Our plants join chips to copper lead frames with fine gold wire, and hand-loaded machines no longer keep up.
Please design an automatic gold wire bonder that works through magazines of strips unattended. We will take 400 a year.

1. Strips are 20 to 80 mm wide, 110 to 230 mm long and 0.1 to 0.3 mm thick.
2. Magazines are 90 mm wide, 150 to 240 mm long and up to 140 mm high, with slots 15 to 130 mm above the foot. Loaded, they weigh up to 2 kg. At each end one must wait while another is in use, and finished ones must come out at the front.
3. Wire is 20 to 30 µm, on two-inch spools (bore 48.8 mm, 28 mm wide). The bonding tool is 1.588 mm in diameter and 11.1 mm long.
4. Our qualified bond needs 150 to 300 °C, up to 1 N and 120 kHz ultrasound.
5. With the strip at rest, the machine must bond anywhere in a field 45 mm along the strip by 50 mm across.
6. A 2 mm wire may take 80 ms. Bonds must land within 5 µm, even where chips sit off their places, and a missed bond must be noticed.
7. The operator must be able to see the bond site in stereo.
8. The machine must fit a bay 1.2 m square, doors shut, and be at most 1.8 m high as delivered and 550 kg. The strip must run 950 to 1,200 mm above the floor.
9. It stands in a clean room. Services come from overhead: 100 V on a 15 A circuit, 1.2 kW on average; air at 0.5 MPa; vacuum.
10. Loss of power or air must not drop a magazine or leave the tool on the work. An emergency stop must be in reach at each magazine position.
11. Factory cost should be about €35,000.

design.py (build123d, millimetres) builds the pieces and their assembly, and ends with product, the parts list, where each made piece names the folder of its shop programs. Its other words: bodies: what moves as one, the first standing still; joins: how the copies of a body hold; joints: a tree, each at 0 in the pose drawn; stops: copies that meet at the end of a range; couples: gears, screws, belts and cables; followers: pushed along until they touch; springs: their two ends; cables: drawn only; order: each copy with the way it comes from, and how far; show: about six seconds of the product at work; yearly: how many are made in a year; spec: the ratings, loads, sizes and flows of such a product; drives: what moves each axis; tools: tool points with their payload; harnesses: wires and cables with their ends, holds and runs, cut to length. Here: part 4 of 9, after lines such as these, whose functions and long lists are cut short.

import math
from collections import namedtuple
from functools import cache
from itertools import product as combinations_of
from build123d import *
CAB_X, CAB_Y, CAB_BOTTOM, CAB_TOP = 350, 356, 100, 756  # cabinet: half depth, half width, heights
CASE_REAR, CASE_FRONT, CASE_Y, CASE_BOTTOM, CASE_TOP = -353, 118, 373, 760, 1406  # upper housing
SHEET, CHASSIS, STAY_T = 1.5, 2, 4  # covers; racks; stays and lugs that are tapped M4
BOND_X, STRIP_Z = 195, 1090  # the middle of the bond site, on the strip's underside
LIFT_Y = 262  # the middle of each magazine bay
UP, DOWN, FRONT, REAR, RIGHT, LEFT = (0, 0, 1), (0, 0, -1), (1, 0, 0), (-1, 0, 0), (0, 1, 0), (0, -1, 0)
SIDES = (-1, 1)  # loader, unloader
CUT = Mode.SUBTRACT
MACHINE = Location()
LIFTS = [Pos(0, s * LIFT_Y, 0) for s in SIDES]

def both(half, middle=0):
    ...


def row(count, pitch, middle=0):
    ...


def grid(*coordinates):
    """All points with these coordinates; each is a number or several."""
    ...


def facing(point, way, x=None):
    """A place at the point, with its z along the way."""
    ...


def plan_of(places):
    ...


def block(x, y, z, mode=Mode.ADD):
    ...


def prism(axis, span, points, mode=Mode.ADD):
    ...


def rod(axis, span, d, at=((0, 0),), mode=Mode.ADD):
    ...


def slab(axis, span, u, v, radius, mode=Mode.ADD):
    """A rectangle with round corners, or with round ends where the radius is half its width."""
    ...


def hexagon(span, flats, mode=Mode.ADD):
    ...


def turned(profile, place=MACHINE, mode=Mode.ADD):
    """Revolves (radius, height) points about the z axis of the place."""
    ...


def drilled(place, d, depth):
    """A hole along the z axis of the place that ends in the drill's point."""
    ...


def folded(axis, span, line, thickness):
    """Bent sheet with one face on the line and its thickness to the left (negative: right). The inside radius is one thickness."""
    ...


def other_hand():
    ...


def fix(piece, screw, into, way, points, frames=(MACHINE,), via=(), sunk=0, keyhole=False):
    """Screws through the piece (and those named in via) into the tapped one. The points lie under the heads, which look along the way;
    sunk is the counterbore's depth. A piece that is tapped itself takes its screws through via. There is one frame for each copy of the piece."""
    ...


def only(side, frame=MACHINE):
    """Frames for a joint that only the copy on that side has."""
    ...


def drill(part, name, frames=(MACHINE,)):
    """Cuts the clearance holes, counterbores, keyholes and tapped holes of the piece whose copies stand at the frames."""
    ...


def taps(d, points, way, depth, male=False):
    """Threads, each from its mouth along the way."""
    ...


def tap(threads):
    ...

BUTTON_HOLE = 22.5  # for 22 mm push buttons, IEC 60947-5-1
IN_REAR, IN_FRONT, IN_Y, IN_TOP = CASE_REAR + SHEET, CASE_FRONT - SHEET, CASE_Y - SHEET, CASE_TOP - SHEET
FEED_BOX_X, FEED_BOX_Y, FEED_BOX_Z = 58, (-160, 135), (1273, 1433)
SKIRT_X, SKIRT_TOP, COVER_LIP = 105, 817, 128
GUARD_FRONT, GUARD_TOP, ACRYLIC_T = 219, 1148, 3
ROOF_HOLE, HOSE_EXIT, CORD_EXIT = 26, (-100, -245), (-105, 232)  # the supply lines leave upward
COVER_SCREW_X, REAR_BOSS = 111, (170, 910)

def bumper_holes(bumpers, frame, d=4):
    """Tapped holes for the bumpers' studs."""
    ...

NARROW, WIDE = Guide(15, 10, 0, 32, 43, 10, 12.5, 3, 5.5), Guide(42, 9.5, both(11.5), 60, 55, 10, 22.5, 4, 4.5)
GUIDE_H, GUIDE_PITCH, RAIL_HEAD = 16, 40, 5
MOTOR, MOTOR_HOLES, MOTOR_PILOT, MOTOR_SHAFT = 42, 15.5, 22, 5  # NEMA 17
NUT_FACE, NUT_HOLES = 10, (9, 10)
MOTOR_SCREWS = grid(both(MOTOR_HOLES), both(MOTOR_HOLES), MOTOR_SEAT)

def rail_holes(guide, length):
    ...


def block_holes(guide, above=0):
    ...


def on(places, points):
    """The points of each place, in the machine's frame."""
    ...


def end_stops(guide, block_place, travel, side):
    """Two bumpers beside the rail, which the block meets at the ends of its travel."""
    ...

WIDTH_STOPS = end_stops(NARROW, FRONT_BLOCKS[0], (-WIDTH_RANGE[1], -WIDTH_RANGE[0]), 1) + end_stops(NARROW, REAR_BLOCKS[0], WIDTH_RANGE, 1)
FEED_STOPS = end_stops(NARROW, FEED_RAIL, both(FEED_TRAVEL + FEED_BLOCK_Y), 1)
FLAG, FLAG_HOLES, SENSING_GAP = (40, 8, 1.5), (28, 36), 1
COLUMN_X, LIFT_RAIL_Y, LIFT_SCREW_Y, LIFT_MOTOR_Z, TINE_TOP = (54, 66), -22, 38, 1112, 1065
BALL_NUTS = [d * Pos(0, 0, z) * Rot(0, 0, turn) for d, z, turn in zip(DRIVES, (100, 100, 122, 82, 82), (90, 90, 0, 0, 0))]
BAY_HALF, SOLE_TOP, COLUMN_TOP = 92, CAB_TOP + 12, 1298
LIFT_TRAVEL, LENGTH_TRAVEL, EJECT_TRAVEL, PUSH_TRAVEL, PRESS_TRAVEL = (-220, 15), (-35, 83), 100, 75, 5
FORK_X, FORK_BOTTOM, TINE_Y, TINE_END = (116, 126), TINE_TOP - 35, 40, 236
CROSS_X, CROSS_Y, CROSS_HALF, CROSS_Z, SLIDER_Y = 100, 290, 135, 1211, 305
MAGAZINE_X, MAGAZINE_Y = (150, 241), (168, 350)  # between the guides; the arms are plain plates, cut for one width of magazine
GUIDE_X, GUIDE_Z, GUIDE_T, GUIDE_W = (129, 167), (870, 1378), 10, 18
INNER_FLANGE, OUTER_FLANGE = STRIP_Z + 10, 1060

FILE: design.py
POST_T, POST_W, POST_Z, POST_ROLLERS = 11, 24, (1055, 1308), (1060, 1104, 1166, 1271)
ARM_T, OUTER_ARM_Z, INNER_ARM_Z, WING_Z = 6, (1231, 1249), (1149, 1184), (1120, 1260)
PRESS_AT, PRESS_BORE, PRESS_ROD, PRESS_HOLES = (155, 1098), 20, 8, 10
DECK_X, DECK_HALF, DECK_Z, DECK_RAIL_TOP = (130, 448), 95, (838, 841), 858
BLOCK_X = (422, DECK_X[1])
STOP_Y, STOP_Z, STOP_WELL = 23, (SOLE_TOP + DECK_Z[0]) / 2, (30, 24)
DOG_X, DOG_Y, DOG_T, DOG_TOP = 244, 20, 5, 866
PUSHER_Z, PUSHER_Y = 1070, (-525, -400)
MOTOR_CABLE_WAY, HOSE_WAY, COLUMN_HOLE = (-14, 1140), (73, 803), 20  # through the column
SENSOR_D, SENSOR_SPAN = 8, (-27, 3)

LIFT_RAILS = [lift * facing((COLUMN_X[1], LIFT_RAIL_Y, 945), FRONT, UP) for lift in LIFTS]
LIFT_BLOCKS = [lift * facing((COLUMN_X[1], LIFT_RAIL_Y, TINE_TOP - 15), FRONT, UP) for lift in LIFTS]
LIFT_STOPS = [stop for b in LIFT_BLOCKS for stop in end_stops(WIDE, b, LIFT_TRAVEL, 1)]
TINES = [lift * Pos(0, y, 0) for lift in LIFTS for y in both(TINE_Y)]
CROSS_BEAMS = [Pos(0, s * CROSS_Y, CROSS_Z) for s in SIDES]
CROSS_RAILS, CROSS_BLOCKS = ([facing((CROSS_X, s * y, CROSS_Z), FRONT, (0, s, 0)) for s in SIDES] for y in (310, SLIDER_Y))
CROSS_STOPS = [stop for b, s in zip(CROSS_BLOCKS, SIDES) for stop in end_stops(WIDE, b, LENGTH_TRAVEL, s)]

BUMPERS = WIDTH_STOPS + FEED_STOPS + LIFT_STOPS + CROSS_STOPS
WEAR_X, WEAR_W, WEAR_Z, WEAR_SCREWS = (133, MAGAZINE_X[0]), 8, (1140, GUIDE_Z[1]), (139, (1152, 1214, 1303, 1365))
WEAR_STRIPS = [Pos(0, s * (MAGAZINE_Y[1] + GUIDE_T - GUIDE_W - WEAR_W / 2), 0) for s in SIDES]
GUIDE_SPACERS = [Pos(0, s * (MAGAZINE_Y[0] + 12), CROSS_Z) for s in SIDES]
# loader's inner and outer post, then the unloader's
GATE_POSTS = [Pos(MAGAZINE_X[1], s * y, 0) for s in SIDES for y in (MAGAZINE_Y[0] - GUIDE_T + POST_W / 2, MAGAZINE_Y[1] + GUIDE_T - POST_W / 2)]
GATE_ROLLERS, ROLLER_AXLE = [post * Pos(POST_T, 0, z) for post in GATE_POSTS for z in POST_ROLLERS], (-6, 0)
TWIN_LEAVES, GATE_LEAVES = GATE_ROLLERS[::4], [roller for k, roller in enumerate(GATE_ROLLERS) if k % 4 > 1]  # the two lowest rollers of a post share a leaf
WINGS = [post * Pos(0, 0, sum(WING_Z) / 2) * Rot(90 - 90 * s, 0, 0) for post, s in zip(GATE_POSTS[1::2], SIDES)]
PRESSES = [facing((PRESS_AT[0], s * (MAGAZINE_Y[1] + GUIDE_T), PRESS_AT[1]), (0, s, 0), UP) for s in SIDES]
DECK_BLOCKS = [lift * Pos(0, 0, STOP_Z) * Rot(90 - 90 * s, 0, 0) for lift, s in zip(LIFTS, SIDES)]
STOP_BUTTONS = [b * facing((BLOCK_X[0] + 3, STOP_Y, 0), FRONT) for b in DECK_BLOCKS]
DECK_POSTS = [lift * Pos(DECK_X[0] + 7, y, SOLE_TOP) for lift in LIFTS for y in both(76)]
DECK_RAILS = [lift * Pos(0, y, DECK_Z[1]) for lift in LIFTS for y in row(3, DECK_HALF - 4.5)]
END_PLATES = [lift * Pos(0, -s * 40, DECK_Z[1]) for lift, s in zip(LIFTS, SIDES)]
DOGS = [lift * Pos(DOG_X + DOG_T / 2, 0, 0) * Rot(0, 0, 90 - 90 * s) for lift, s in zip(LIFTS, SIDES)]
EJECTORS = [lift * Pos(DOG_X + DOG_T, 0, SOLE_TOP) for lift in LIFTS]
COVER_BLOCKS = [Pos(COVER_SCREW_X, s * IN_Y, SOLE_TOP) * Rot(0, 0, 90 - 90 * s) for s in SIDES]
DECK_FRONTS = [Pos(DECK_X[1] + SHEET / 2, 0, 0) * Rot(0, 0, 90 - 90 * s) for s in SIDES]
COLUMN_GROMMETS = [lift * facing((COLUMN_X[1], y, z), FRONT) for lift, s in zip(LIFTS, SIDES) for y, z in (MOTOR_CABLE_WAY, (s * HOSE_WAY[0], HOSE_WAY[1]))]
# the one sees the guide block's upper end come by, the other a magazine on the fork
HOME_SENSORS, MAGAZINE_SENSORS = ([lift * facing((COLUMN_X[1], y, z), FRONT) for lift in LIFTS] for y, z in ((5, 1088), (-52, 1122)))
SENSOR_THREAD = [thread | {"pitch": 1} for thread in taps(SENSOR_D, [(0, 0, SENSOR_SPAN[1])], DOWN, 26, male=True)]
DECK_SWITCHES = [lift * Pos(398, -45, DECK_Z[1]) for lift in LIFTS]
PUSHER_TAPS = taps(4, grid(both(10, BOND_X), (PUSHER_Y[0] + 8, PUSHER_Y[1] - 8), PUSHER_Z), UP, 8)
BLADE_TAPS = taps(3, grid(BOND_X, (-512, -490), STRIP_Z - 1), DOWN, 6)
THUMB_THREAD = taps(5, [(0, 0, WIDE.high)], UP, 21, male=True)
THUMB_X, THUMB_D = -37, 32  # 1.5 N m on the knob holds 180 N along the rail, against the 80 N of the press
# a rib along each column's inner edge stiffens it fore and aft
RIB_X, RIB_T, RIB_TOP = (COLUMN_X[1], 114), 10, CROSS_Z - 26
COLUMN_RIBS = [lift * Pos(0, -s * (BAY_HALF - 7), 0) for lift, s in zip(LIFTS, SIDES)]
# each dog rides on a rodless cylinder whose ball guide bears 10 N m; stalled, the dog puts 4.3 on it
EJECTOR_X, EJECTOR_HALF, EJECTOR_H, EJECTOR_SLIDE, DOG_SCREW_Z = (-130, 95), 16, 22, (65, 37), 30
EJECTOR_TAPS = taps(4, grid(0, both(11), DOG_SCREW_Z), FRONT, 8)
# they look down between track and magazine: they find the strip's edge, and hold the elevator while a strip lies across
STRIP_SENSORS, STRIP_SENSOR = [facing((BOND_X, s * (MAGAZINE_Y[0] - GUIDE_T), sum(INNER_ARM_Z) / 2), (0, s, 0), UP) for s in SIDES], (24, 12, 6)

fix("Column", "Cap M6x20", "Column", DOWN, grid(sum(COLUMN_X) / 2, row(3, 75), CAB_TOP + 6.5), LIFTS, via=["Stacker sole"], sunk=6.5)
fix("Deck block", "Cap M5x16", "Deck block", DOWN, grid(sum(BLOCK_X) / 2, both(83), CASE_BOTTOM + 5), LIFTS, via=["Stacker sole"], sunk=6.5)
fix("Deck post", "Cap M5x16", "Deck post", DOWN, [(0, 0, -5.5)], DECK_POSTS, via=["Stacker sole"], sunk=6.5)
fix("Cover block", "Cap M4x12", "Cover block", DOWN, grid(both(5.5), -26, -5.5), COVER_BLOCKS, via=["Stacker sole"], sunk=6.5)
fix("Stacker sole", "Cap M6x25", "Top plate", UP, [*grid(80, both(68), SOLE_TOP), *grid(320, both(55), SOLE_TOP)], LIFTS)
fix("Column rib", "Cap M5x16", "Column rib", REAR, grid(COLUMN_X[0] + 5.5, 0, row(3, 160, 1000)), COLUMN_RIBS, via=["Column"], sunk=5.5)
fix("Column rib", "Cap M5x16", "Column rib", DOWN, grid(95, 0, CAB_TOP + 6.5), COLUMN_RIBS, via=["Stacker sole"], sunk=6.5)
fix("Strip sensor", "Cap M2x10", "Inner arm", UP, grid(both(7.5), 0, STRIP_SENSOR[2] - 1.5), STRIP_SENSORS, sunk=1.5)
fix("Lift rail", "Cap M4x12", "Column", UP, rail_holes(WIDE, 310), LIFT_RAILS)
fix("Lift carriage", "Cap M4x30", "Lift block", UP, block_holes(WIDE, 26), LIFT_BLOCKS, sunk=8)
fix("Lift carriage", "Cap M4x12", "Lift nut", RIGHT, grid(both(NUT_HOLES[0]), NUT_FACE + 5, both(NUT_HOLES[1])), BALL_NUTS[3:], sunk=7)
fix("Fork bar", "Cap M4x12", "Lift carriage", FRONT, grid(FORK_X[1] - 4.5, (-28, -12), (FORK_BOTTOM + 8, TINE_TOP - 8)), LIFTS, sunk=4.5)
fix("Tine", "Cap M3x16", "Fork bar", FRONT, grid(FORK_X[1] + 8, 0, (FORK_BOTTOM + 6, FORK_BOTTOM + 16)), TINES)
fix("Cross rail", "Cap M4x12", "Cross beam", UP, rail_holes(WIDE, 230), CROSS_RAILS)
fix("Cross beam", "Cap M6x25", "Cross beam", REAR, grid(COLUMN_X[0], both(45), both(12)), CROSS_BEAMS, via=["Column"])
fix("Length slider", "Cap M4x12", "Cross block", UP, block_holes(WIDE, 8), CROSS_BLOCKS, sunk=5)
for leaf, places in (("Gate leaf", GATE_LEAVES), ("Twin leaf", TWIN_LEAVES)):
    fix(leaf, "Pan M3x6", "Gate post", FRONT, grid(0.6, 0, (18, 26)), places)
fix("Post wing", "Pan M3x6", "Gate post", LEFT, grid(6.5, -POST_W / 2 - SHEET, both(41)), WINGS)
for k, (side, hand) in enumerate(zip(SIDES, ("Left", "Right"))):
    out, inward, inner, outer = (0, side, 0), (0, -side, 0), side * (MAGAZINE_Y[0] - GUIDE_T - ARM_T), side * (MAGAZINE_Y[1] + GUIDE_T + ARM_T)
    fix(f"{hand} inner guide", "Cap M4x50", "Cross beam", FRONT, grid(MAGAZINE_X[0] - 8, 0, both(14)), [GUIDE_SPACERS[k]], via=["Guide spacer"], sunk=8)
    fix(f"{hand} outer guide", "Cap M4x12", f"{hand} outer guide", REAR, grid(GUIDE_X[0] - 4.5, side * (MAGAZINE_Y[1] + 1), both(16, CROSS_Z)), via=["Length slider"], sunk=4.5)
    fix("Wear strip", "Cap M3x20", "Wear strip", out, grid(WEAR_SCREWS[0], side * (MAGAZINE_Y[1] + GUIDE_T - 4), WEAR_SCREWS[1]), only(side), via=[f"{hand} outer guide"], sunk=4)
    fix("Inner arm", "Cap M4x12", f"{hand} inner guide", inward, grid((138, 158), inner, sum(INNER_ARM_Z) / 2), only(side))
    fix("Outer arm", "Cap M4x12", f"{hand} outer guide", out, grid((138, 158), outer, 1252), only(side))
    fix("Gate post", "Cap M3x10", "Gate post", inward, grid(MAGAZINE_X[1] + 6.5, inner, INNER_ARM_Z), [MACHINE if n == 2 * k else None for n in range(4)], via=["Inner arm"])
    fix("Gate post", "Cap M3x10", "Gate post", out, grid(MAGAZINE_X[1] + 6.5, outer, OUTER_ARM_Z), [MACHINE if n == 2 * k + 1 else None for n in range(4)], via=["Outer arm"])
    fix("Press cylinder", "Cap M3x30", f"{hand} outer guide", out, grid(PRESS_AT[0] - PRESS_HOLES, side * (MAGAZINE_Y[1] + GUIDE_T + 22), both(PRESS_HOLES, PRESS_AT[1])), only(side), sunk=4)
    fix(f"{hand} skirt", "Pan M4x8", "Cover block", out, [(COVER_SCREW_X, side * CASE_Y, 801)])
fix("Ejector", "Cap M4x20", "Stacker sole", UP, grid((EJECTOR_X[0] + 6, EJECTOR_X[1] - 6), 0, 13), EJECTORS, sunk=EJECTOR_H - 13)
fix("Ejector dog", "Cap M4x12", "Ejector slide", REAR, grid(-DOG_T, both(11), DOG_SCREW_Z), EJECTORS)
fix("Deck rail", "Cap M3x10", "Deck rail", DOWN, grid((170, 400), 0, DECK_Z[0] - DECK_Z[1]), DECK_RAILS, via=["Deck"])
fix("Deck", "Pan M4x8", "Deck post", UP, grid(DECK_X[0] + 7, both(76), DECK_Z[1]), LIFTS)
fix("Deck", "Pan M4x8", "Deck block", UP, grid(sum(BLOCK_X) / 2 - 8, both(83), DECK_Z[1]), LIFTS)
fix("Deck switch", "Cap M3x8", "Deck", UP, grid(both(10), 0, 4), DECK_SWITCHES)
fix("End plate", "Pan M4x12", "Deck block", UP, grid(sum(BLOCK_X) / 2 - 3, both(20), SHEET), END_PLATES, via=["Deck"])
fix("Stop plate", "Pan M3x8", "Deck block", FRONT, grid(DECK_X[1] + SHEET + 1, (-74, 58), both(26)), DECK_BLOCKS, via=["Deck front"])
fix("Pusher bracket", "Cap M4x16", "Left outer guide", LEFT, grid((137, 157), -MAGAZINE_Y[1] - GUIDE_T - 8, PUSHER_Z + 6))
fix("Pusher cylinder", "Cap M4x12", "Pusher cylinder", DOWN, grid(both(10, BOND_X), (PUSHER_Y[0] + 8, PUSHER_Y[1] - 8), PUSHER_Z - 5), via=["Pusher bracket"])
fix("Pusher blade", "Pan M3x6", "Pusher table", UP, grid(BOND_X, (-512, -490), STRIP_Z + 1))


def make_stacker_sole():
    with BuildPart() as p:
        block((COLUMN_X[0] - 8, DECK_X[1]), both(BAY_HALF), (CAB_TOP, SOLE_TOP))
        block((CAB_X + 1, DECK_X[1]), both(BAY_HALF), (CAB_TOP, CASE_BOTTOM), CUT)
        drill(p, "Stacker sole", LIFTS)
    return p.part


def make_column():
    with BuildPart() as p:
        block(COLUMN_X, both(BAY_HALF), (SOLE_TOP, COLUMN_TOP))
        rod("x", COLUMN_X, COLUMN_HOLE, [MOTOR_CABLE_WAY, *grid(both(HOSE_WAY[0]), HOSE_WAY[1])], CUT)
        rod("x", COLUMN_X, SENSOR_D, [(s[0].position.Y + LIFT_Y, s[0].position.Z) for s in (HOME_SENSORS, MAGAZINE_SENSORS)], CUT)  # M8 x 1
        bumper_holes(LIFT_STOPS[:2], LIFTS[0])
        drill(p, "Column", LIFTS)
    return p.part


def make_column_rib():
    with BuildPart() as p:
        block(RIB_X, both(RIB_T / 2), (SOLE_TOP, RIB_TOP))
        drill(p, "Column rib", COLUMN_RIBS[:1])
    return p.part


def make_strip_sensor():
    long, wide, thick = STRIP_SENSOR
    with BuildPart() as p:
        slab("z", (0, thick), both(long / 2), both(wide / 2), 1.5)
        drill(p, "Strip sensor", STRIP_SENSORS[:1])
    return p.part


def make_barrel_sensor():
    (tail, face), r = SENSOR_SPAN, SENSOR_D / 2
    with BuildPart() as p:
        turned([(0, tail), (2.5, tail), (3.2, tail + 4), (r, tail + 4), (r, face - 0.5), (r - 0.5, face), (0, face)])
    return p.part


def make_deck_switch():
    with BuildPart() as p:
        slab("z", (0, 4), both(15), both(8), 3)
        slab("z", (4, DECK_RAIL_TOP - SENSING_GAP - DECK_Z[1]), both(6), both(8), 1)  # on aluminium it is sure of 1.6
        rod("z", (-6, 0), 5.5)  # the lead's sleeve passes the deck
        drill(p, "Deck switch", DECK_SWITCHES[:1])
    return p.part


def make_lift_carriage():
    nut = BALL_NUTS[3].position
    with BuildPart() as p:
        block((COLUMN_X[1] + GUIDE_H, FORK_X[0]), both(WIDE.block_w / 2, LIFT_RAIL_Y), (nut.Z - 16, TINE_TOP + 2))
        block((nut.X + NUT_FACE, FORK_X[0]), (0, LIFT_SCREW_Y + 15), both(16, nut.Z))
        drill(p, "Lift carriage", LIFTS[:1])
    return p.part


def make_fork_bar():
    with BuildPart() as p:
        block(FORK_X, both(75), (FORK_BOTTOM, TINE_TOP))
        drill(p, "Fork bar", LIFTS[:1])
    return p.part


def make_tine():
    root = FORK_X[1]
    with BuildPart() as p:
        prism("y", both(4), [(root, FORK_BOTTOM), (root + 8, FORK_BOTTOM), (root + 8, TINE_TOP - 10, 3), (TINE_END, TINE_TOP - 10), (TINE_END, TINE_TOP), (root, TINE_TOP)])
        drill(p, "Tine", TINES[:1])
    return p.part


def make_cross_beam():
    with BuildPart() as p:
        block((COLUMN_X[1], CROSS_X), both(CROSS_HALF), (-25, 33))
        for k, beam in enumerate(CROSS_BEAMS):
            bumper_holes(CROSS_STOPS[2 * k:2 * k + 2], beam)
        drill(p, "Cross beam", CROSS_BEAMS)
    return p.part


def make_length_slider():
    face = GUIDE_X[0] - CROSS_X
    with BuildPart() as p:
        block((THUMB_X - 7, 23), both(28), (GUIDE_H, face))
        block((23, MAGAZINE_Y[1] + GUIDE_T - SLIDER_Y), both(28), (face - 9, face))
        rod("z", (GUIDE_H, face), 5, [(THUMB_X, 0)], CUT)  # M5
        drill(p, "Length slider", CROSS_BLOCKS[:1])
    return p.part


def make_thumb_screw():
    with BuildPart() as p:
        rod("z", (WIDE.high, WIDE.high + 21), 5)
        rod("z", (WIDE.high + 21, WIDE.high + 33), THUMB_D)
        rod("z", (WIDE.high + 21, WIDE.high + 33), 10, plan_of(PolarLocations(THUMB_D / 2 + 2, 6).locations), CUT)
    return p.part


def make_guide_spacer():
    with BuildPart() as p:
        block((CROSS_X, GUIDE_X[0]), both(12), both(23))
        drill(p, "Guide spacer", GUIDE_SPACERS[:1])
    return p.part


def corner_guide(name, end, outward, wide, flange_bottom):
    """An upright angle for one rear corner of the magazines. Its end flange stops above the strip on the inner guides, below it on the outer; the back runs on down to the deck."""
    back = end + outward * GUIDE_T
    with BuildPart() as p:
        block(GUIDE_X, (end, back), (flange_bottom, GUIDE_Z[1]))
        block((GUIDE_X[0], MAGAZINE_X[0]), (back, back - outward * wide), (flange_bottom, GUIDE_Z[1]))
        block((GUIDE_X[0] + 6, MAGAZINE_X[0]), (end + outward * (GUIDE_T if wide == GUIDE_W else 0), back - outward * wide), (GUIDE_Z[0], flange_bottom))
        prism("y", (end, back - outward * wide), [(MAGAZINE_X[0], GUIDE_Z[1] - 16), (MAGAZINE_X[0], GUIDE_Z[1]), (MAGAZINE_X[0] - 5, GUIDE_Z[1])], CUT)  # lead-in
        if flange_bottom < PRESS_AT[1]:
            rod("y", (end, back), PRESS_ROD + 1, [PRESS_AT], CUT)
        drill(p, name)
    return p.part


def make_left_inner_guide():
    return corner_guide("Left inner guide", -MAGAZINE_Y[0], 1, GUIDE_W + GUIDE_T, INNER_FLANGE)


def make_right_inner_guide():
    return corner_guide("Right inner guide", MAGAZINE_Y[0], -1, GUIDE_W + GUIDE_T, INNER_FLANGE)


def make_left_outer_guide():
    return corner_guide("Left outer guide", -MAGAZINE_Y[1], -1, GUIDE_W, OUTER_FLANGE)


def make_right_outer_guide():
    return corner_guide("Right outer guide", MAGAZINE_Y[1], 1, GUIDE_W, OUTER_FLANGE)


def make_wear_strip():
    """The waiting magazines slide down it."""
    (back, face), (low, high) = WEAR_X, WEAR_Z
    with BuildPart() as p:
        prism("y", both(WEAR_W / 2), [(back, low), (face, low), (face, high - 16), (face - 5, high), (back, high)])
        drill(p, "Wear strip", WEAR_STRIPS)
    return p.part


INNER_ARMS = [Pos(0, s * (MAGAZINE_Y[0] - GUIDE_T - ARM_T / 2), 0) for s in SIDES]
OUTER_ARMS = [Pos(0, s * (MAGAZINE_Y[1] + GUIDE_T + ARM_T / 2), 0) for s in SIDES]


def make_inner_arm():
    (low, high), neck, end = INNER_ARM_Z, MAGAZINE_X[1] - 10, MAGAZINE_X[1] + POST_T
    with BuildPart() as p:
        prism("y", both(ARM_T / 2), [(GUIDE_X[0], low + 3), (neck, low + 3), (neck + 8, low - 5), (end, low - 5), (end, high + 5), (neck + 8, high + 5), (neck, high - 3), (GUIDE_X[0], high - 3)])
        drill(p, "Inner arm", INNER_ARMS[:1])
    return p.part


def make_outer_arm():
    (low, high), end = OUTER_ARM_Z, MAGAZINE_X[1] + POST_T
    with BuildPart() as p:
        prism("y", both(ARM_T / 2), [(121, 1237), (210, 1237), (232, low - 6), (end, low - 6), (end, high + 6), (238, high + 6), (212, 1267), (121, 1267)])
        drill(p, "Outer arm", OUTER_ARMS[:1])
    return p.part


def make_gate_post():
    with BuildPart() as p:
        block((0, POST_T), both(POST_W / 2), POST_Z)
        chamfer(p.edges().filter_by(Axis.Y).group_by(Axis.Z)[-1], 3)
        for z in POST_ROLLERS:
            slab("x", (0, POST_T), both(5.5), both(12, z), 5.5, CUT)
        drill(p, "Gate post", GATE_POSTS)
    return p.part


def roller_leaf():
    """A leaf spring whose fork carries the roller's pin."""
    block((0, 0.6), both(4), (4, 30))
    for s in SIDES:
        prism("y", (s * 3.4, s * 4), [(0, 4), (0, 9), (-9.5, 0.5), (-6, -3.5)])
    rod("y", both(4), 3, [ROLLER_AXLE])


def make_gate_leaf():
    with BuildPart() as p:
        roller_leaf()
        drill(p, "Gate leaf", GATE_LEAVES[:1])
    return p.part


def make_twin_leaf():
    with BuildPart() as p:
        roller_leaf()
        mirror(about=Plane.XY.offset((POST_ROLLERS[1] - POST_ROLLERS[0]) / 2))
        drill(p, "Twin leaf", TWIN_LEAVES[:1])
    return p.part


def make_gate_roller():
    with BuildPart() as p:
        rod("y", both(3.3), 12, [ROLLER_AXLE])
        rod("y", both(3.3), 3, [ROLLER_AXLE], CUT)
    return p.part


def make_post_wing():
    with BuildPart() as p:
        folded("z", both((WING_Z[1] - WING_Z[0]) / 2), [(POST_T, -POST_W / 2), (0, -POST_W / 2), (0, -48)], SHEET)
        drill(p, "Post wing", WINGS[1:])
    return p.part


def make_press_cylinder():
    with BuildPart() as p:
        slab("z", (0, 26), both(14.5), both(14.5), 3)
        rod("z", (0, 8), PRESS_ROD + 0.1, mode=CUT)
        rod("z", (8, 12 + PRESS_TRAVEL), PRESS_BORE + 0.1, mode=CUT)
        rod("x", (13, 30), 11, [(0, 19)])
        drill(p, "Press cylinder", PRESSES)
    return p.part


def make_press_rod():
    with BuildPart() as p:
        rod("z", (-GUIDE_T - PRESS_TRAVEL, 8), PRESS_ROD)
        rod("z", (8, 12), PRESS_BORE)
    return p.part


def make_pusher_bracket():
    """It travels with the loader's outer guide."""
    root = -MAGAZINE_Y[1] - GUIDE_T
    with BuildPart() as p:
        prism("z", (PUSHER_Z - 5, PUSHER_Z), [(130, root), (130, root - 15), (BOND_X - 16, root - 50, 10), (BOND_X - 16, PUSHER_Y[0]), (BOND_X + 16, PUSHER_Y[0]), (BOND_X + 16, root)])
        block((130, GUIDE_X[1]), (root - 8, root), (PUSHER_Z, PUSHER_Z + 12))
        drill(p, "Pusher bracket")
    return p.part


def pusher_way(span, play, mode):
    prism("y", span, [(BOND_X + s * (x + play), PUSHER_Z + z) for s, x, z in ((-1, 4, 12), (-1, 6, 5 - play), (1, 6, 5 - play), (1, 4, 12))], mode)


def make_pusher_cylinder():
    with BuildPart() as p:
        block(both(15, BOND_X), PUSHER_Y, (PUSHER_Z, PUSHER_Z + 12))
        pusher_way((PUSHER_Y[0] + 3, PUSHER_Y[0] + 47 + PUSH_TRAVEL), 0.04, CUT)
        tap(PUSHER_TAPS)
    return p.part


def make_pusher_table():
    span = (PUSHER_Y[0] + 3, PUSHER_Y[0] + 47)
    with BuildPart() as p:
        pusher_way(span, 0, Mode.ADD)
        block(both(4, BOND_X), span, (PUSHER_Z + 12, PUSHER_Z + 12.1))
        block(both(13, BOND_X), span, (PUSHER_Z + 12.1, STRIP_Z - 1))
        tap(BLADE_TAPS)
    return p.part


def make_pusher_blade():
    with BuildPart() as p:
        block(both(6, BOND_X), (PUSHER_Y[0] + 5, -MAGAZINE_Y[1] - 4), both(1, STRIP_Z))
        drill(p, "Pusher blade")
    return p.part


def make_deck_post():
    with BuildPart() as p:
        rod("z", (0, DECK_Z[0] - SOLE_TOP), 12)
        drill(p, "Deck post", DECK_POSTS[:1])
    return p.part


def make_cover_block():
    with BuildPart() as p:
        block(both(10), (-31, 0), (0, 122))
        drill(p, "Cover block", COVER_BLOCKS)
    return p.part


def make_deck_block():
    """Carries the deck's front; the stop button stands in its well."""
    with BuildPart() as p:
        block(BLOCK_X, both(BAY_HALF), both((DECK_Z[0] - SOLE_TOP) / 2))
        slab("x", (BLOCK_X[0] + 3, BLOCK_X[1]), both(STOP_WELL[0], STOP_Y), both(STOP_WELL[1]), 5.5, CUT)
        rod("x", BLOCK_X, BUTTON_HOLE, [(STOP_Y, 0)], CUT)
        drill(p, "Deck block", DECK_BLOCKS)
    return p.part


def make_stop_button():
    with BuildPart() as p:
        turned([(0, -30), (11, -30), (11, 0), (14, 0), (14, 5), (9, 6), (9, 11), (16, 11), (16, 22, 3), (0, 22)])
    return p.part


def make_stop_plate():
    face = (DECK_X[1] + SHEET, DECK_X[1] + SHEET + 1)
    with BuildPart() as p:
        block(face, (-84, 64), both(33))
        slab("x", face, both(STOP_WELL[0], STOP_Y), both(STOP_WELL[1]), 5, CUT)
        drill(p, "Stop plate", DECK_BLOCKS[1:])
    return p.part


def make_deck():
    with BuildPart() as p:
        block(DECK_X, both(DECK_HALF), DECK_Z)
        for s in SIDES:
            block((DECK_X[0], TINE_END + 3), both(6, s * TINE_Y), DECK_Z, CUT)
            block((DOG_X - EJECT_TRAVEL - 3, DOG_X + DOG_T + 3), both(4.5, s * DOG_Y), DECK_Z, CUT)
        rod("z", DECK_Z, 6, plan_of([LIFTS[0].inverse() * DECK_SWITCHES[0]]), CUT)
        drill(p, "Deck", LIFTS)
    return p.part


def make_deck_rail():
    with BuildPart() as p:
        block(DECK_X, both(3), (0, DECK_RAIL_TOP - DECK_Z[1]))
        drill(p, "Deck rail", DECK_RAILS[:1])
    return p.part


def make_end_plate():
    with BuildPart() as p:
        folded("y", both(36), [(BLOCK_X[0], 0), (DECK_X[1], 0), (DECK_X[1], 81)], SHEET)
        drill(p, "End plate", END_PLATES[:1])
    return p.part


def make_ejector():
    with BuildPart() as p:
        block(EJECTOR_X, both(EJECTOR_HALF), (0, EJECTOR_H))
        block((-EJECT_TRAVEL, EJECTOR_SLIDE[0]), both(3.02), (EJECTOR_H - 8, EJECTOR_H), CUT)
        drill(p, "Ejector", EJECTORS[:1])
    return p.part


def make_ejector_slide():
    long, high = EJECTOR_SLIDE
    with BuildPart() as p:
        block((0, long), both(EJECTOR_HALF), (EJECTOR_H + 0.5, high))
        block((0, long), both(3), (EJECTOR_H - 8, high))
        tap(EJECTOR_TAPS)
    return p.part


def make_ejector_dog():
    """Two fingers rise through the deck and one beside it."""
    thick, bar, over_skirt, last = both(DOG_T / 2), (812, 832), SKIRT_TOP + 6, DECK_HALF + 6
    with BuildPart() as p:
        block(thick, both(DOG_Y + 3), (SOLE_TOP + EJECTOR_H + 1, bar[1]))
        prism("x", thick, [(0, bar[0]), (last - 35, bar[0]), (last - 8, over_skirt), (last + 3, over_skirt), (last + 3, bar[1]), (0, bar[1])])
        for y in (-DOG_Y, DOG_Y, last):
            block(thick, both(3, y), (bar[1], DOG_TOP))
        drill(p, "Ejector dog", DOGS[1:])
    return p.part


SKIRT_LINE = [(CASE_Y, CASE_BOTTOM), (CASE_Y, SKIRT_TOP + 3), (LIFT_Y + DECK_HALF + 2, SKIRT_TOP + 3), (LIFT_Y + DECK_HALF + 2, DECK_Z[0] - 1)]


def skirt():
    folded("x", DECK_X, SKIRT_LINE, SHEET)
    block((SKIRT_X, DECK_X[0]), (IN_Y, CASE_Y), (CASE_BOTTOM, SKIRT_TOP - 2))
    block((DECK_X[0], 261), (LIFT_Y, SKIRT_LINE[2][0] + 3), (SKIRT_TOP, DECK_Z[0]), CUT)  # for the ejector's outer finger


def make_left_skirt():
    with BuildPart() as p:
        skirt()
        other_hand()
        drill(p, "Left skirt")
    return p.part


def make_right_skirt():
    with BuildPart() as p:
        skirt()
        drill(p, "Right skirt")
    return p.part


def make_deck_front():
    inner = LIFT_Y - DECK_HALF
    with BuildPart() as p:
        prism("x", both(SHEET / 2), [*SKIRT_LINE, (inner, SKIRT_LINE[-1][1]), (inner, CASE_BOTTOM)])
        slab("x", both(SHEET / 2), both(STOP_WELL[0], LIFT_Y + STOP_Y), both(STOP_WELL[1], STOP_Z), 5, CUT)
        drill(p, "Deck front", DECK_FRONTS[1:])
    return p.part


# ---------------------------------------------------------------- bridge and wire feed
BRIDGE_Z, BRIDGE_HALF = (1276, COLUMN_TOP), 205
FEED_PLATE_X, FEED_PLATE_Y, FEED_PLATE_Z = (CASE_FRONT, 128), (FEED_BOX_Y[0], -62), (1278, FEED_BOX_Z[1])
SPOOL_AT, SPOOL_X, SPOOL_BORE, SPOOL_W = (-104, 1357), 158, 48.8, 28  # two-inch wire spool
HINGE_AT, HOOD_Y_SPAN, HOOD_FRONT, HOOD_Z = (146, 1418), (-141, -62), 232, (1369, 1435)
AIR_GUIDE, AIR_GUIDE_POSTS, AIR_JET = 38, grid(28, both(28)), (-22, 10)
METER_Y, METER_WINDOW = row(3, 25, 84), ((45, 123), (FEED_BOX_Z[0], 1353))
WIRE_BAR_AT, COUNTER_HALF = (-80, 1319), (18, 8.5)

SPOOL_MOTOR = facing((CASE_FRONT, *SPOOL_AT), FRONT, UP)
AIR_GUIDE_AT = facing((BOND_X, -10, 1282), FRONT, UP) * Rot(0, 0, 28)
METERS = [Pos(92, y, sum(BRIDGE_Z) / 2) for y in METER_Y]
COUNTER, TENSION_BUTTON, LAMP_SWITCH = (facing((CASE_FRONT, y, 1411), FRONT, RIGHT) for y in (-7, 46, 86))
METER_RAIL_SIZE = (12, 74, 12)  # the meters' common inlet
METER_RAIL = METERS[1] * Pos(-METER_RAIL_SIZE[0] / 2, 0, 14)
METER_TAPS = taps(3, grid(0, both(7), 0), FRONT, 6)
SPARK_MODULE, SPARK_SIZE, BRIDGE_WAY = Pos(88, -22, BRIDGE_Z[1]), (40, 60, 30), (80, 30)
SLACK_SENSOR = AIR_GUIDE_AT * Pos(2, 12, -0.5 - SENSOR_SPAN[1])
SPOOL_SEAT, HOLDER_R, HOLDER_BORE = SPOOL_X - CASE_FRONT, SPOOL_BORE / 2 - 0.05, 18
HOLDER_END, RING_GROOVE = SPOOL_SEAT + SPOOL_W + 4, both(1.25, SPOOL_SEAT + SPOOL_W / 2)
HOLDER_STEM = [(8, 4), (8, SPOOL_SEAT - 4), (HOLDER_R + 5, SPOOL_SEAT - 4)]
HOLDER_SEAT = [(HOLDER_R - 1, HOLDER_END), (HOLDER_R, HOLDER_END - 2), (HOLDER_R, SPOOL_SEAT), (HOLDER_R + 5, SPOOL_SEAT)]
HOLDER_HOLLOW = [(HOLDER_R - 4, HOLDER_END), (HOLDER_R - 4, SPOOL_SEAT + 2)]
BAR_FOOT, BAR_NECK = [(5, 0), (5, 30)], [(7, 75), (7, 72), (3, 68), (3, 36)]
SPOOL_RING, RING_CORD, RING_SEAT = SPOOL_MOTOR * Pos(0, 0, sum(RING_GROOVE) / 2), 2, 45.4

fix("Bridge", "Cap M6x25", "Bridge", REAR, grid(COLUMN_X[0], (*both(180), *both(196)), sum(BRIDGE_Z) / 2), via=["Column"])
fix("Head screen", "Pan M4x8", "Column", REAR, grid(COLUMN_X[0] - SHEET, both(180), (1090, 1260)))
fix("Spark module", "Cap M3x8", "Bridge", UP, grid(0, both(SPARK_SIZE[1] / 2 + 5), 2), [SPARK_MODULE])
fix("Flow meter", "Cap M3x30", "Flow meter", REAR, grid(COLUMN_X[1] - 92, both(7), 0), METERS, via=["Bridge"])
fix("Feed box", "Pan M3x8", "Bridge", FRONT, grid(CASE_FRONT, (-55, 38), sum(BRIDGE_Z) / 2))
fix("Feed plate", "Cap M4x16", "Bridge", FRONT, grid(FEED_PLATE_X[1] - 4.5, (-148, -74), sum(BRIDGE_Z) / 2), via=["Feed box"], sunk=4.5)
fix("Stepper", "Cap M3x8", "Stepper", UP, MOTOR_SCREWS, [None] * 4 + [SPOOL_MOTOR], via=["Feed plate"], sunk=6)
fix("Spool holder", "Set M3x4", "Spool holder", FRONT, [(MOTOR_SHAFT / 2 + 4, 0, 13)], [SPOOL_MOTOR], sunk=2)
fix("Wire bar", "Cap M4x16", "Wire bar", REAR, [(CASE_FRONT + 4.5, *WIRE_BAR_AT)], via=["Feed plate"], sunk=4.5)
fix("Hinge block", "Cap M4x16", "Hinge block", REAR, grid(CASE_FRONT + 4.5, -151, (1388, 1404)), via=["Feed plate"], sunk=4.5)
for post in AIR_GUIDE_POSTS:
    fix("Air guide post", "Cap M4x10", "Air guide post", DOWN, [(*post, IN_FRONT - BOND_X)], [AIR_GUIDE_AT if q == post else None for q in AIR_GUIDE_POSTS], via=["Feed box"])
fix("Air guide frame", "Cap M4x25", "Air guide post", UP, [(*post, 8.5) for post in AIR_GUIDE_POSTS], [AIR_GUIDE_AT], via=["Air guide body", "Air guide window"])


def make_bridge():
    """Ties the two columns together and carries wire feed and microscope."""
    with BuildPart() as p:
        block((COLUMN_X[1], IN_FRONT), both(BRIDGE_HALF), BRIDGE_Z)
        slab("z", BRIDGE_Z, (METERS[0].position.X, 130), (METER_WINDOW[0][0] - 3, METER_WINDOW[0][1] + 3), 4.5, CUT)
        slab("z", (BRIDGE_Z[1] - 9, BRIDGE_Z[1]), both(5, IN_FRONT), both(5, min(y for _, y, _ in on([AIR_GUIDE_AT], [(*post, 0) for post in AIR_GUIDE_POSTS]))), 4.5, CUT)  # clears a screw's head
        rod("z", BRIDGE_Z, 16, [BRIDGE_WAY], CUT)
        drill(p, "Bridge")
    return p.part


def make_head_screen():
    """Keeps hands and stray light from the table; the head works through its window."""
    skin = (COLUMN_X[0] - SHEET, COLUMN_X[0])
    with BuildPart() as p:
        slab("x", skin, both(190), (1000, BRIDGE_Z[0]), 3)
        slab("x", skin, both(112), (980, 1195), 8, CUT)
        drill(p, "Head screen")
    return p.part


def make_feed_box():
    (left, right), (bottom, top), wall = FEED_BOX_Y, FEED_BOX_Z, (IN_FRONT, CASE_FRONT)
    with BuildPart() as p:
        folded("z", (BRIDGE_Z[1] + 2, top - SHEET), [(FEED_BOX_X, left), (CASE_FRONT, left), (CASE_FRONT, right), (FEED_BOX_X, right)], SHEET)
        block(wall, (left + 4, right - 4), (bottom, BRIDGE_Z[1] + 2))
        block(wall, *METER_WINDOW, CUT)
        block(wall, both(MOTOR / 2 + 2, SPOOL_AT[0]), both(MOTOR / 2 + 2, SPOOL_AT[1]), CUT)
        block(wall, (-55, -50), (1336, 1380), CUT)
        block(wall, both(COUNTER_HALF[0] + 0.25, COUNTER.position.Y), both(COUNTER_HALF[1] + 0.25, COUNTER.position.Z), CUT)
        rod("x", wall, 12.3, [(TENSION_BUTTON.position.Y, TENSION_BUTTON.position.Z)], CUT)
        rod("x", wall, 20.3, [(LAMP_SWITCH.position.Y, LAMP_SWITCH.position.Z)], CUT)
        for z in row(3, 6.5, 1420):
            slab("y", (left, left + SHEET), (67, 112), both(1.5, z), 1.5, CUT)
        drill(p, "Feed box")
    return p.part


def make_feed_box_lid():
    with BuildPart() as p:
        folded("y", FEED_BOX_Y, [(CASE_FRONT, FEED_BOX_Z[1]), (FEED_BOX_X - 3, FEED_BOX_Z[1]), (FEED_BOX_X - 3, CASE_TOP + 1)], SHEET)
    return p.part


def make_spark_module():
    long, wide, high = SPARK_SIZE
    with BuildPart() as p:
        slab("z", (0, high), both(long / 2), both(wide / 2), 2)
        slab("z", (0, 2), both(6), both(wide / 2 + 10), 3)
        drill(p, "Spark module", [SPARK_MODULE])
    return p.part


def make_flow_meter():
    with BuildPart() as p:
        block((0, 22), both(12), (-11, 64))
        rod("z", (12, 58), 7, [(22, 0)], CUT)
        tap(METER_TAPS)
    return p.part


def make_frame_counter():
    wide, high = COUNTER_HALF
    with BuildPart() as p:
        block(both(20), both(10), (0, 4))
        block(both(wide), both(high), (-35, 0))
        block((-15, 8), both(5), (3, 4), CUT)
        for s in SIDES:  # two clips catch behind the panel
            prism("y", both(high), [(s * (wide - x), z) for x, z in ((0, -1), (2.4, -1), (2.4, -18), (1, -18), (1, -SHEET), (0, -SHEET))], CUT)
            prism("y", both(4), [(s * wide, -SHEET), (s * (wide + 0.9), -SHEET), (s * wide, -8)])
    return p.part


def make_tension_button():
    with BuildPart() as p:
        block(both(7), both(7), (0, 5))
        rod("z", (-22, 0), 12)
    return p.part


def make_lamp_switch():
    with BuildPart() as p:
        turned([(0, -20), (10, -20), (10, 0), (11.5, 0), (11.5, 2), (8, 2), (7, 4), (0, 4)])
    return p.part


def make_feed_plate():
    with BuildPart() as p:
        block(FEED_PLATE_X, FEED_PLATE_Y, FEED_PLATE_Z)
        rod("x", FEED_PLATE_X, MOTOR_PILOT + 0.05, [SPOOL_AT], CUT)
        drill(p, "Feed plate")
    return p.part


def make_spool_holder():
    near, far = RING_GROOVE
    groove = [(HOLDER_R, near), (RING_SEAT / 2, near), (RING_SEAT / 2, far), (HOLDER_R, far)]
    with BuildPart() as p:
        turned([(0, HOLDER_STEM[0][1]), *HOLDER_STEM, *HOLDER_SEAT[::-1], *HOLDER_HOLLOW, (0, HOLDER_HOLLOW[-1][1])])
        turned(groove, mode=CUT)
        rod("z", (0, HOLDER_BORE), MOTOR_SHAFT, mode=CUT)
        drill(p, "Spool holder", [SPOOL_MOTOR])
    return p.part


def make_spool_ring():
    with BuildPart() as p:
        Torus((RING_SEAT + RING_CORD) / 2, RING_CORD / 2)
    return p.part


def make_wire_spool():
    r = SPOOL_BORE / 2
    with BuildPart() as p:
        turned([(r, 0), (28.5, 0), (28.5, 1), (25.4, 1), (25.4, SPOOL_W - 1), (28.5, SPOOL_W - 1), (28.5, SPOOL_W), (r, SPOOL_W)])
    return p.part


def make_wire_bar():
    with BuildPart() as p:
        turned([(0, 0), *BAR_FOOT, *BAR_NECK[::-1], (0, BAR_NECK[0][1])])
        drill(p, "Wire bar", [facing((FEED_PLATE_X[1], *WIRE_BAR_AT), FRONT)])
    return p.part

def make_air_guide_post():
    with BuildPart() as p:
        rod("z", (CASE_FRONT - BOND_X, -8), 10)
        drill(p, "Air guide post", [AIR_GUIDE_AT * Pos(*AIR_GUIDE_POSTS[0], 0)])
    return p.part


def make_air_guide_body():
    """The wire hangs in a slack loop in the gap under the window, where a jet of air blows it aside."""
    with BuildPart() as p:
        block(both(AIR_GUIDE), both(AIR_GUIDE), (-8, -0.5))
        block((20, AIR_GUIDE), both(AIR_GUIDE), (-0.5, 0.5))
        rod("z", (-8, -0.5), 3, [AIR_JET], CUT)  # M3
        rod("z", (-8, -0.5), SENSOR_D, plan_of([AIR_GUIDE_AT.inverse() * SLACK_SENSOR]), CUT)  # M8 x 1
        drill(p, "Air guide body", [AIR_GUIDE_AT])
    return p.part


def make_air_guide_window():
    with BuildPart() as p:
        block(both(AIR_GUIDE), both(AIR_GUIDE), (0.5, 0.5 + ACRYLIC_T))
        drill(p, "Air guide window", [AIR_GUIDE_AT])
    return p.part


def make_air_guide_frame():
    with BuildPart() as p:
        block(both(AIR_GUIDE), both(AIR_GUIDE), (0.5 + ACRYLIC_T, 8.5))
        slab("z", (0, 9), (-30, 22), both(29), 8, CUT)
        drill(p, "Air guide frame", [AIR_GUIDE_AT])
    return p.part


HOOD_SWING, HOOD_GAP = 75, 2
PEG, PEG_OUT, PEG_HOLE, PEG_R, PEG_PLAY = (5, 14), 5, 13, 10, 0.4  # the stop pegs of hood and microscope arm
HOOD_HINGE = facing((HINGE_AT[0], HOOD_Y_SPAN[0] - HOOD_GAP, HINGE_AT[1]), RIGHT, DOWN)
PIVOT_THREAD = taps(4, [(0, 0, 0)], DOWN, 6, male=True)


def swing_slot(place, start, size):
    """An arc about the place's z axis, whose ends stop a peg."""
    slack = math.degrees(PEG_PLAY / 2 / PEG_R)
    with BuildSketch() as s:
        SlotArc(CenterArc((0, 0), PEG_R, start + slack, size - 2 * slack, mode=Mode.PRIVATE), PEG[0] + PEG_PLAY)
    extrude(place * s.sketch, amount=PEG_OUT + 1, dir=Plane(place).z_dir, mode=CUT)


def make_hinge_block():
    face = HOOD_HINGE.position.Y
    with BuildPart() as p:
        block((FEED_PLATE_X[1], 157), (FEED_PLATE_Y[0], face), (1380, HOOD_Z[1]))
        rod("y", (face - 9, face), 4, [HINGE_AT], CUT)  # M4
        rod("y", (face - PEG_HOLE, face), PEG[0], [(HINGE_AT[0], HINGE_AT[1] - PEG_R)], CUT)
        drill(p, "Hinge block")
    return p.part


def make_hood_pivot():
    grip = HOOD_GAP + ACRYLIC_T
    with BuildPart() as p:
        turned([(0, -6), (2, -6), (2, 0), (2.5, 0), (2.5, grip), (5, grip), (5, grip + 3.5), (0, grip + 3.5)])
        hexagon((grip + 1.5, grip + 3.5), 3, CUT)
    return p.part


def make_spool_hood():
    (low, top), rear = HOOD_Z, 158
    with BuildPart() as p:
        prism("y", (HOOD_Y_SPAN[0] + ACRYLIC_T, HOOD_Y_SPAN[1]), [(rear, top), (HOOD_FRONT, top, 12), (HOOD_FRONT, low), (HOOD_FRONT - ACRYLIC_T, low),
                                                                  (HOOD_FRONT - ACRYLIC_T, top - ACRYLIC_T, 12 - ACRYLIC_T), (rear, top - ACRYLIC_T)])
    return p.part


def make_spool_hood_cheek():
    (low, top), (x, z), thick = HOOD_Z, HINGE_AT, (HOOD_Y_SPAN[0], HOOD_Y_SPAN[0] + ACRYLIC_T)
    with BuildPart() as p:
        prism("y", thick, [(x - 15, top, 15), (HOOD_FRONT, top, 12), (HOOD_FRONT, low), (x + 12, low), (x - 15, z - 14, 10)])
        rod("y", thick, 5.2, [HINGE_AT], CUT)
        swing_slot(HOOD_HINGE, 0, HOOD_SWING)
    return p.part


# ---------------------------------------------------------------- microscope and its arm, swung out from the bond site
SHOULDER_AT, LINK_L, LINK_ANGLE, LINK_Z, LINK_R = (290, -120), 125, 35, (1176, 1203), 15
SHOULDER_SWING, WRIST_SWING, PEG_R = (-15, 40), (-45, 30), 10
BRACKET_Z, WRIST_TOP = (1240, 1271), 1213
SCOPE_TILT, FOCUS_TRAVEL, SCOPE_POST, SCOPE_SEAT = 33, 12, 101, -47
SCOPE_BORE, EYE_Y, EYE_TILT, ZOOM_KNOB, ZOOM_Y = 76, 32, 26, (12, 56), 47
ZOOM_ROWS = [(30, -47, 49, 45), (48, -46, 49, 46), (72, -36, 46, 45), (98, -25, 30, 41)]  # height, rear, front, half width
PRISM_ROWS = [(0, -30, 32, 28), (-12, -64, 24, 30), (-26, -88, 16, 31), (-42, -100, 6, 31), (-58, -105, -4, 30)]  # the same, along an eyepiece
PRISM_ROOT = (-74, -82, -12, 20)
HOLDER_TAP = taps(4, [(-45, 0, 14)], FRONT, 7.2)
SHOULDER = Pos(*SHOULDER_AT, LINK_Z[1])
LINK = SHOULDER * Rot(0, 0, LINK_ANGLE)
WRIST = Pos((LINK * Pos(LINK_L, 0, 0)).position)
SCOPE_ON_WRIST = Pos(-9, 0, 1295 - LINK_Z[1]) * Rot(0, SCOPE_TILT, 0)
SCOPE = WRIST * SCOPE_ON_WRIST  # on the optical axis, under the holder's ring
KNOB_THREAD = taps(8, [(0, 0, 0)], DOWN, 16, male=True)
EYEPIECES = [SCOPE * Pos(72, y, 121) * Rot(0, EYE_TILT, 0) for y in both(EYE_Y)]

fix("Scope bracket", "Cap M6x35", "Scope bracket", UP, grid((78, 104), SHOULDER_AT[1], BRIDGE_Z[1]), via=["Bridge"])
fix("Focus block", "Set M6x8", "Wrist block", RIGHT, [(SCOPE_POST, 16, SCOPE_SEAT - 8)], [SCOPE], sunk=2)


def make_scope_bracket():
    (low, top), root, seat = (z - LINK_Z[1] for z in BRACKET_Z), COLUMN_X[1] - SHOULDER_AT[0], BRIDGE_Z[0] - LINK_Z[1]
    with BuildPart() as p:
        prism("y", both(LINK_R), [(root, low), (-LINK_R, low, 6), (-LINK_R, 0), (LINK_R, 0), (LINK_R, top), (root + 49, top, 6), (root + 44, seat), (root, seat)])
        rod("z", (0, top), 8.05, mode=CUT)
        swing_slot(MACHINE, LINK_ANGLE + SHOULDER_SWING[0], SHOULDER_SWING[1] - SHOULDER_SWING[0])
        drill(p, "Scope bracket", [SHOULDER])
    return p.part


def make_scope_link():
    with BuildPart() as p:
        slab("z", (LINK_Z[0] - LINK_Z[1], 0), (-LINK_R, LINK_L + LINK_R), both(LINK_R), LINK_R)
        rod("z", (-21, 0), 8, grid((0, LINK_L), 0), CUT)  # M8
        rod("z", (-PEG_HOLE, 0), PEG[0], grid((PEG_R, LINK_L - PEG_R), 0), CUT)
    return p.part


def make_clamp_knob(grip, d):
    with BuildPart() as p:
        turned([(0, -16), (4, -16), (4, grip), (7, grip), (7, grip + 2), (4.5, grip + 4), (4.5, grip + 9), (d / 2, grip + 11), (d / 2, grip + 17, 2), (0, grip + 17)])
        with Locations((0, 0, grip + 13)), PolarLocations(d / 2 + 2, 6):
            Cylinder(4, 10, mode=CUT)
    return p.part


def make_wrist_block():
    top, bottom = WRIST_TOP - LINK_Z[1], LINK_Z[0] - LINK_Z[1]
    with BuildPart() as p:
        prism("y", both(17), [(-22, 0), (LINK_R + 3, 0), (LINK_R + 3, bottom), (64, bottom), (64, top), (-22, top)])
        with Locations(SCOPE_ON_WRIST * Pos(SCOPE_POST, 0, SCOPE_SEAT)):
            Box(60, 40, 40, align=(Align.CENTER, Align.CENTER, Align.MIN), mode=CUT)
        drilled(SCOPE_ON_WRIST * facing((SCOPE_POST, 0, SCOPE_SEAT), DOWN), 16, 17)  # for the focus mount's 16 mm post
        rod("z", (0, top), 8.05, mode=CUT)
        swing_slot(MACHINE, LINK_ANGLE + 180 - WRIST_SWING[1], WRIST_SWING[1] - WRIST_SWING[0])
        drill(p, "Wrist block", [WRIST])
    return p.part


FOCUS_KNOB = (66, 5)


def focus_way(span, play, mode):
    prism("z", span, [(56, -8 - play), (62 + play, -12 - play), (62 + play, 12 + play), (56, 8 + play)], mode)


def make_focus_block():
    with BuildPart() as p:
        prism("y", both(25), [(56, -30), (119, -24, 4), (117, 37, 4), (56, 36)])
        rod("z", (SCOPE_SEAT, -20), 22, [(SCOPE_POST, 0)])
        rod("z", (SCOPE_SEAT - 16, SCOPE_SEAT), 16, [(SCOPE_POST, 0)])
        focus_way((-15 - FOCUS_TRAVEL, 21 + FOCUS_TRAVEL), 0.04, CUT)
    return p.part


def make_scope_knob(d, high):
    with BuildPart() as p:
        turned([(0, 0), (d / 2 - 5, 0), (d / 2 - 5, 0.2 * high), (d / 2, 0.3 * high), (d / 2 - 1, high, 3), (0, high)])
        with Locations((0, 0, high / 2)), PolarLocations(d / 2 + 0.2, 20):
            Cylinder(1.6, high, mode=CUT)
    return p.part


def make_scope_holder():
    with BuildPart() as p:
        rod("z", (0, 25), 90)
        prism("y", both(22), [(36, 25), (36, 0), (44, -4), (50, -30), (56, -30), (56, 25)])
        focus_way((-15, 21), 0, Mode.ADD)
        rod("z", (-6, 25), SCOPE_BORE, mode=CUT)
        tap(HOLDER_TAP)
    return p.part


def make_scope_screw():
    with BuildPart() as p:
        turned([(0, 0), (1.3, 0), (2, 0.7), (2, 12), (5, 12), (5, 17), (0, 17)])
    return p.part


def oval(height, rear, front, half):
    with BuildSketch() as s:
        RectangleRounded(front - rear, 2 * half, min((front - rear) / 2, half) - 3)
    return Pos((rear + front) / 2, 0, height) * s.sketch


def make_microscope():
    with BuildPart() as prism_case:
        loft([oval(*section) for section in PRISM_ROWS])
        loft([oval(*PRISM_ROWS[-1]), oval(*PRISM_ROOT)])
    with BuildPart() as p:
        loft([oval(*section) for section in ZOOM_ROWS])
        turned([(0, 0), (SCOPE_BORE / 2, 0), (SCOPE_BORE / 2, 25), (44, 25), (44, 30), (0, 30)])
        rod("y", both(ZOOM_Y), 28, [ZOOM_KNOB])
        with Locations(*(SCOPE.inverse() * e for e in EYEPIECES)):
            add(prism_case.part)
        for s in SIDES:
            rod("y", (s * ZOOM_Y, 2 * s * ZOOM_Y), 36, [ZOOM_KNOB], CUT)
    return p.part


def make_scope_nose():
    """Its auxiliary objective doubles the working distance: swung in, it stands 192 from the bond site."""
    with BuildPart() as p:
        turned([(0, -50), (21, -50), (21, -53), (24, -53), (24, -52), (26, -52, 1), (34, -31, 60), (37.5, 0), (0, 0)])
    return p.part


def make_eyepiece():
    with BuildPart() as p:
        turned([(0, 0), (26, 0), (22, 12), (23, 14), (23, 20), (19.5, 22), (19.5, 58), (21, 60), (21, 76, 2), (15, 76), (15, 72), (0, 72)])
    return p.part


# ---------------------------------------------------------------- what lies on top, packed for transport
MONITOR_TILT, MONITOR_SIZE, BEZEL_T, MONITOR_T = 7.5, (295, 344), 24, 62
MONITOR_BACK = [(-BEZEL_T, (-280, -12), 162, 14), (-46, (-265, -25), 153, 22), (-MONITOR_T, (-238, -55), 135, 26)]  # depth, ends, half width, corner
MONITOR = Pos(0, 0, 1551) * Rot(0, -MONITOR_TILT, 0)  # the lower edge of its face
TOWER_X, TOWER_D, POLE_D = -192, 43, 18
TOWER_Z = 1551 + TOWER_X * math.tan(math.radians(MONITOR_TILT)) - (MONITOR_T + TOWER_D / 2) / math.cos(math.radians(MONITOR_TILT))
TOWER = facing((TOWER_X, 278, TOWER_Z), LEFT, UP)
LAMP_START, LAMP_H = 465, 32
HOSE_D, CORD_D, PLUG_D, PLUG_AT, COIL_AT, TAIL_DEEP = 8, 11, 54, (-92, -72), (-122, -262), 16
HOSE_TAILS = [(HOSE_EXIT[0], HOSE_EXIT[1] - s * (HOSE_D + 1) / 2) for s in SIDES]
ROOF = Pos(0, 0, CASE_TOP)
GLAND, GLAND_D = ROOF * Pos(*CORD_EXIT), 25  # it grips the mains cord
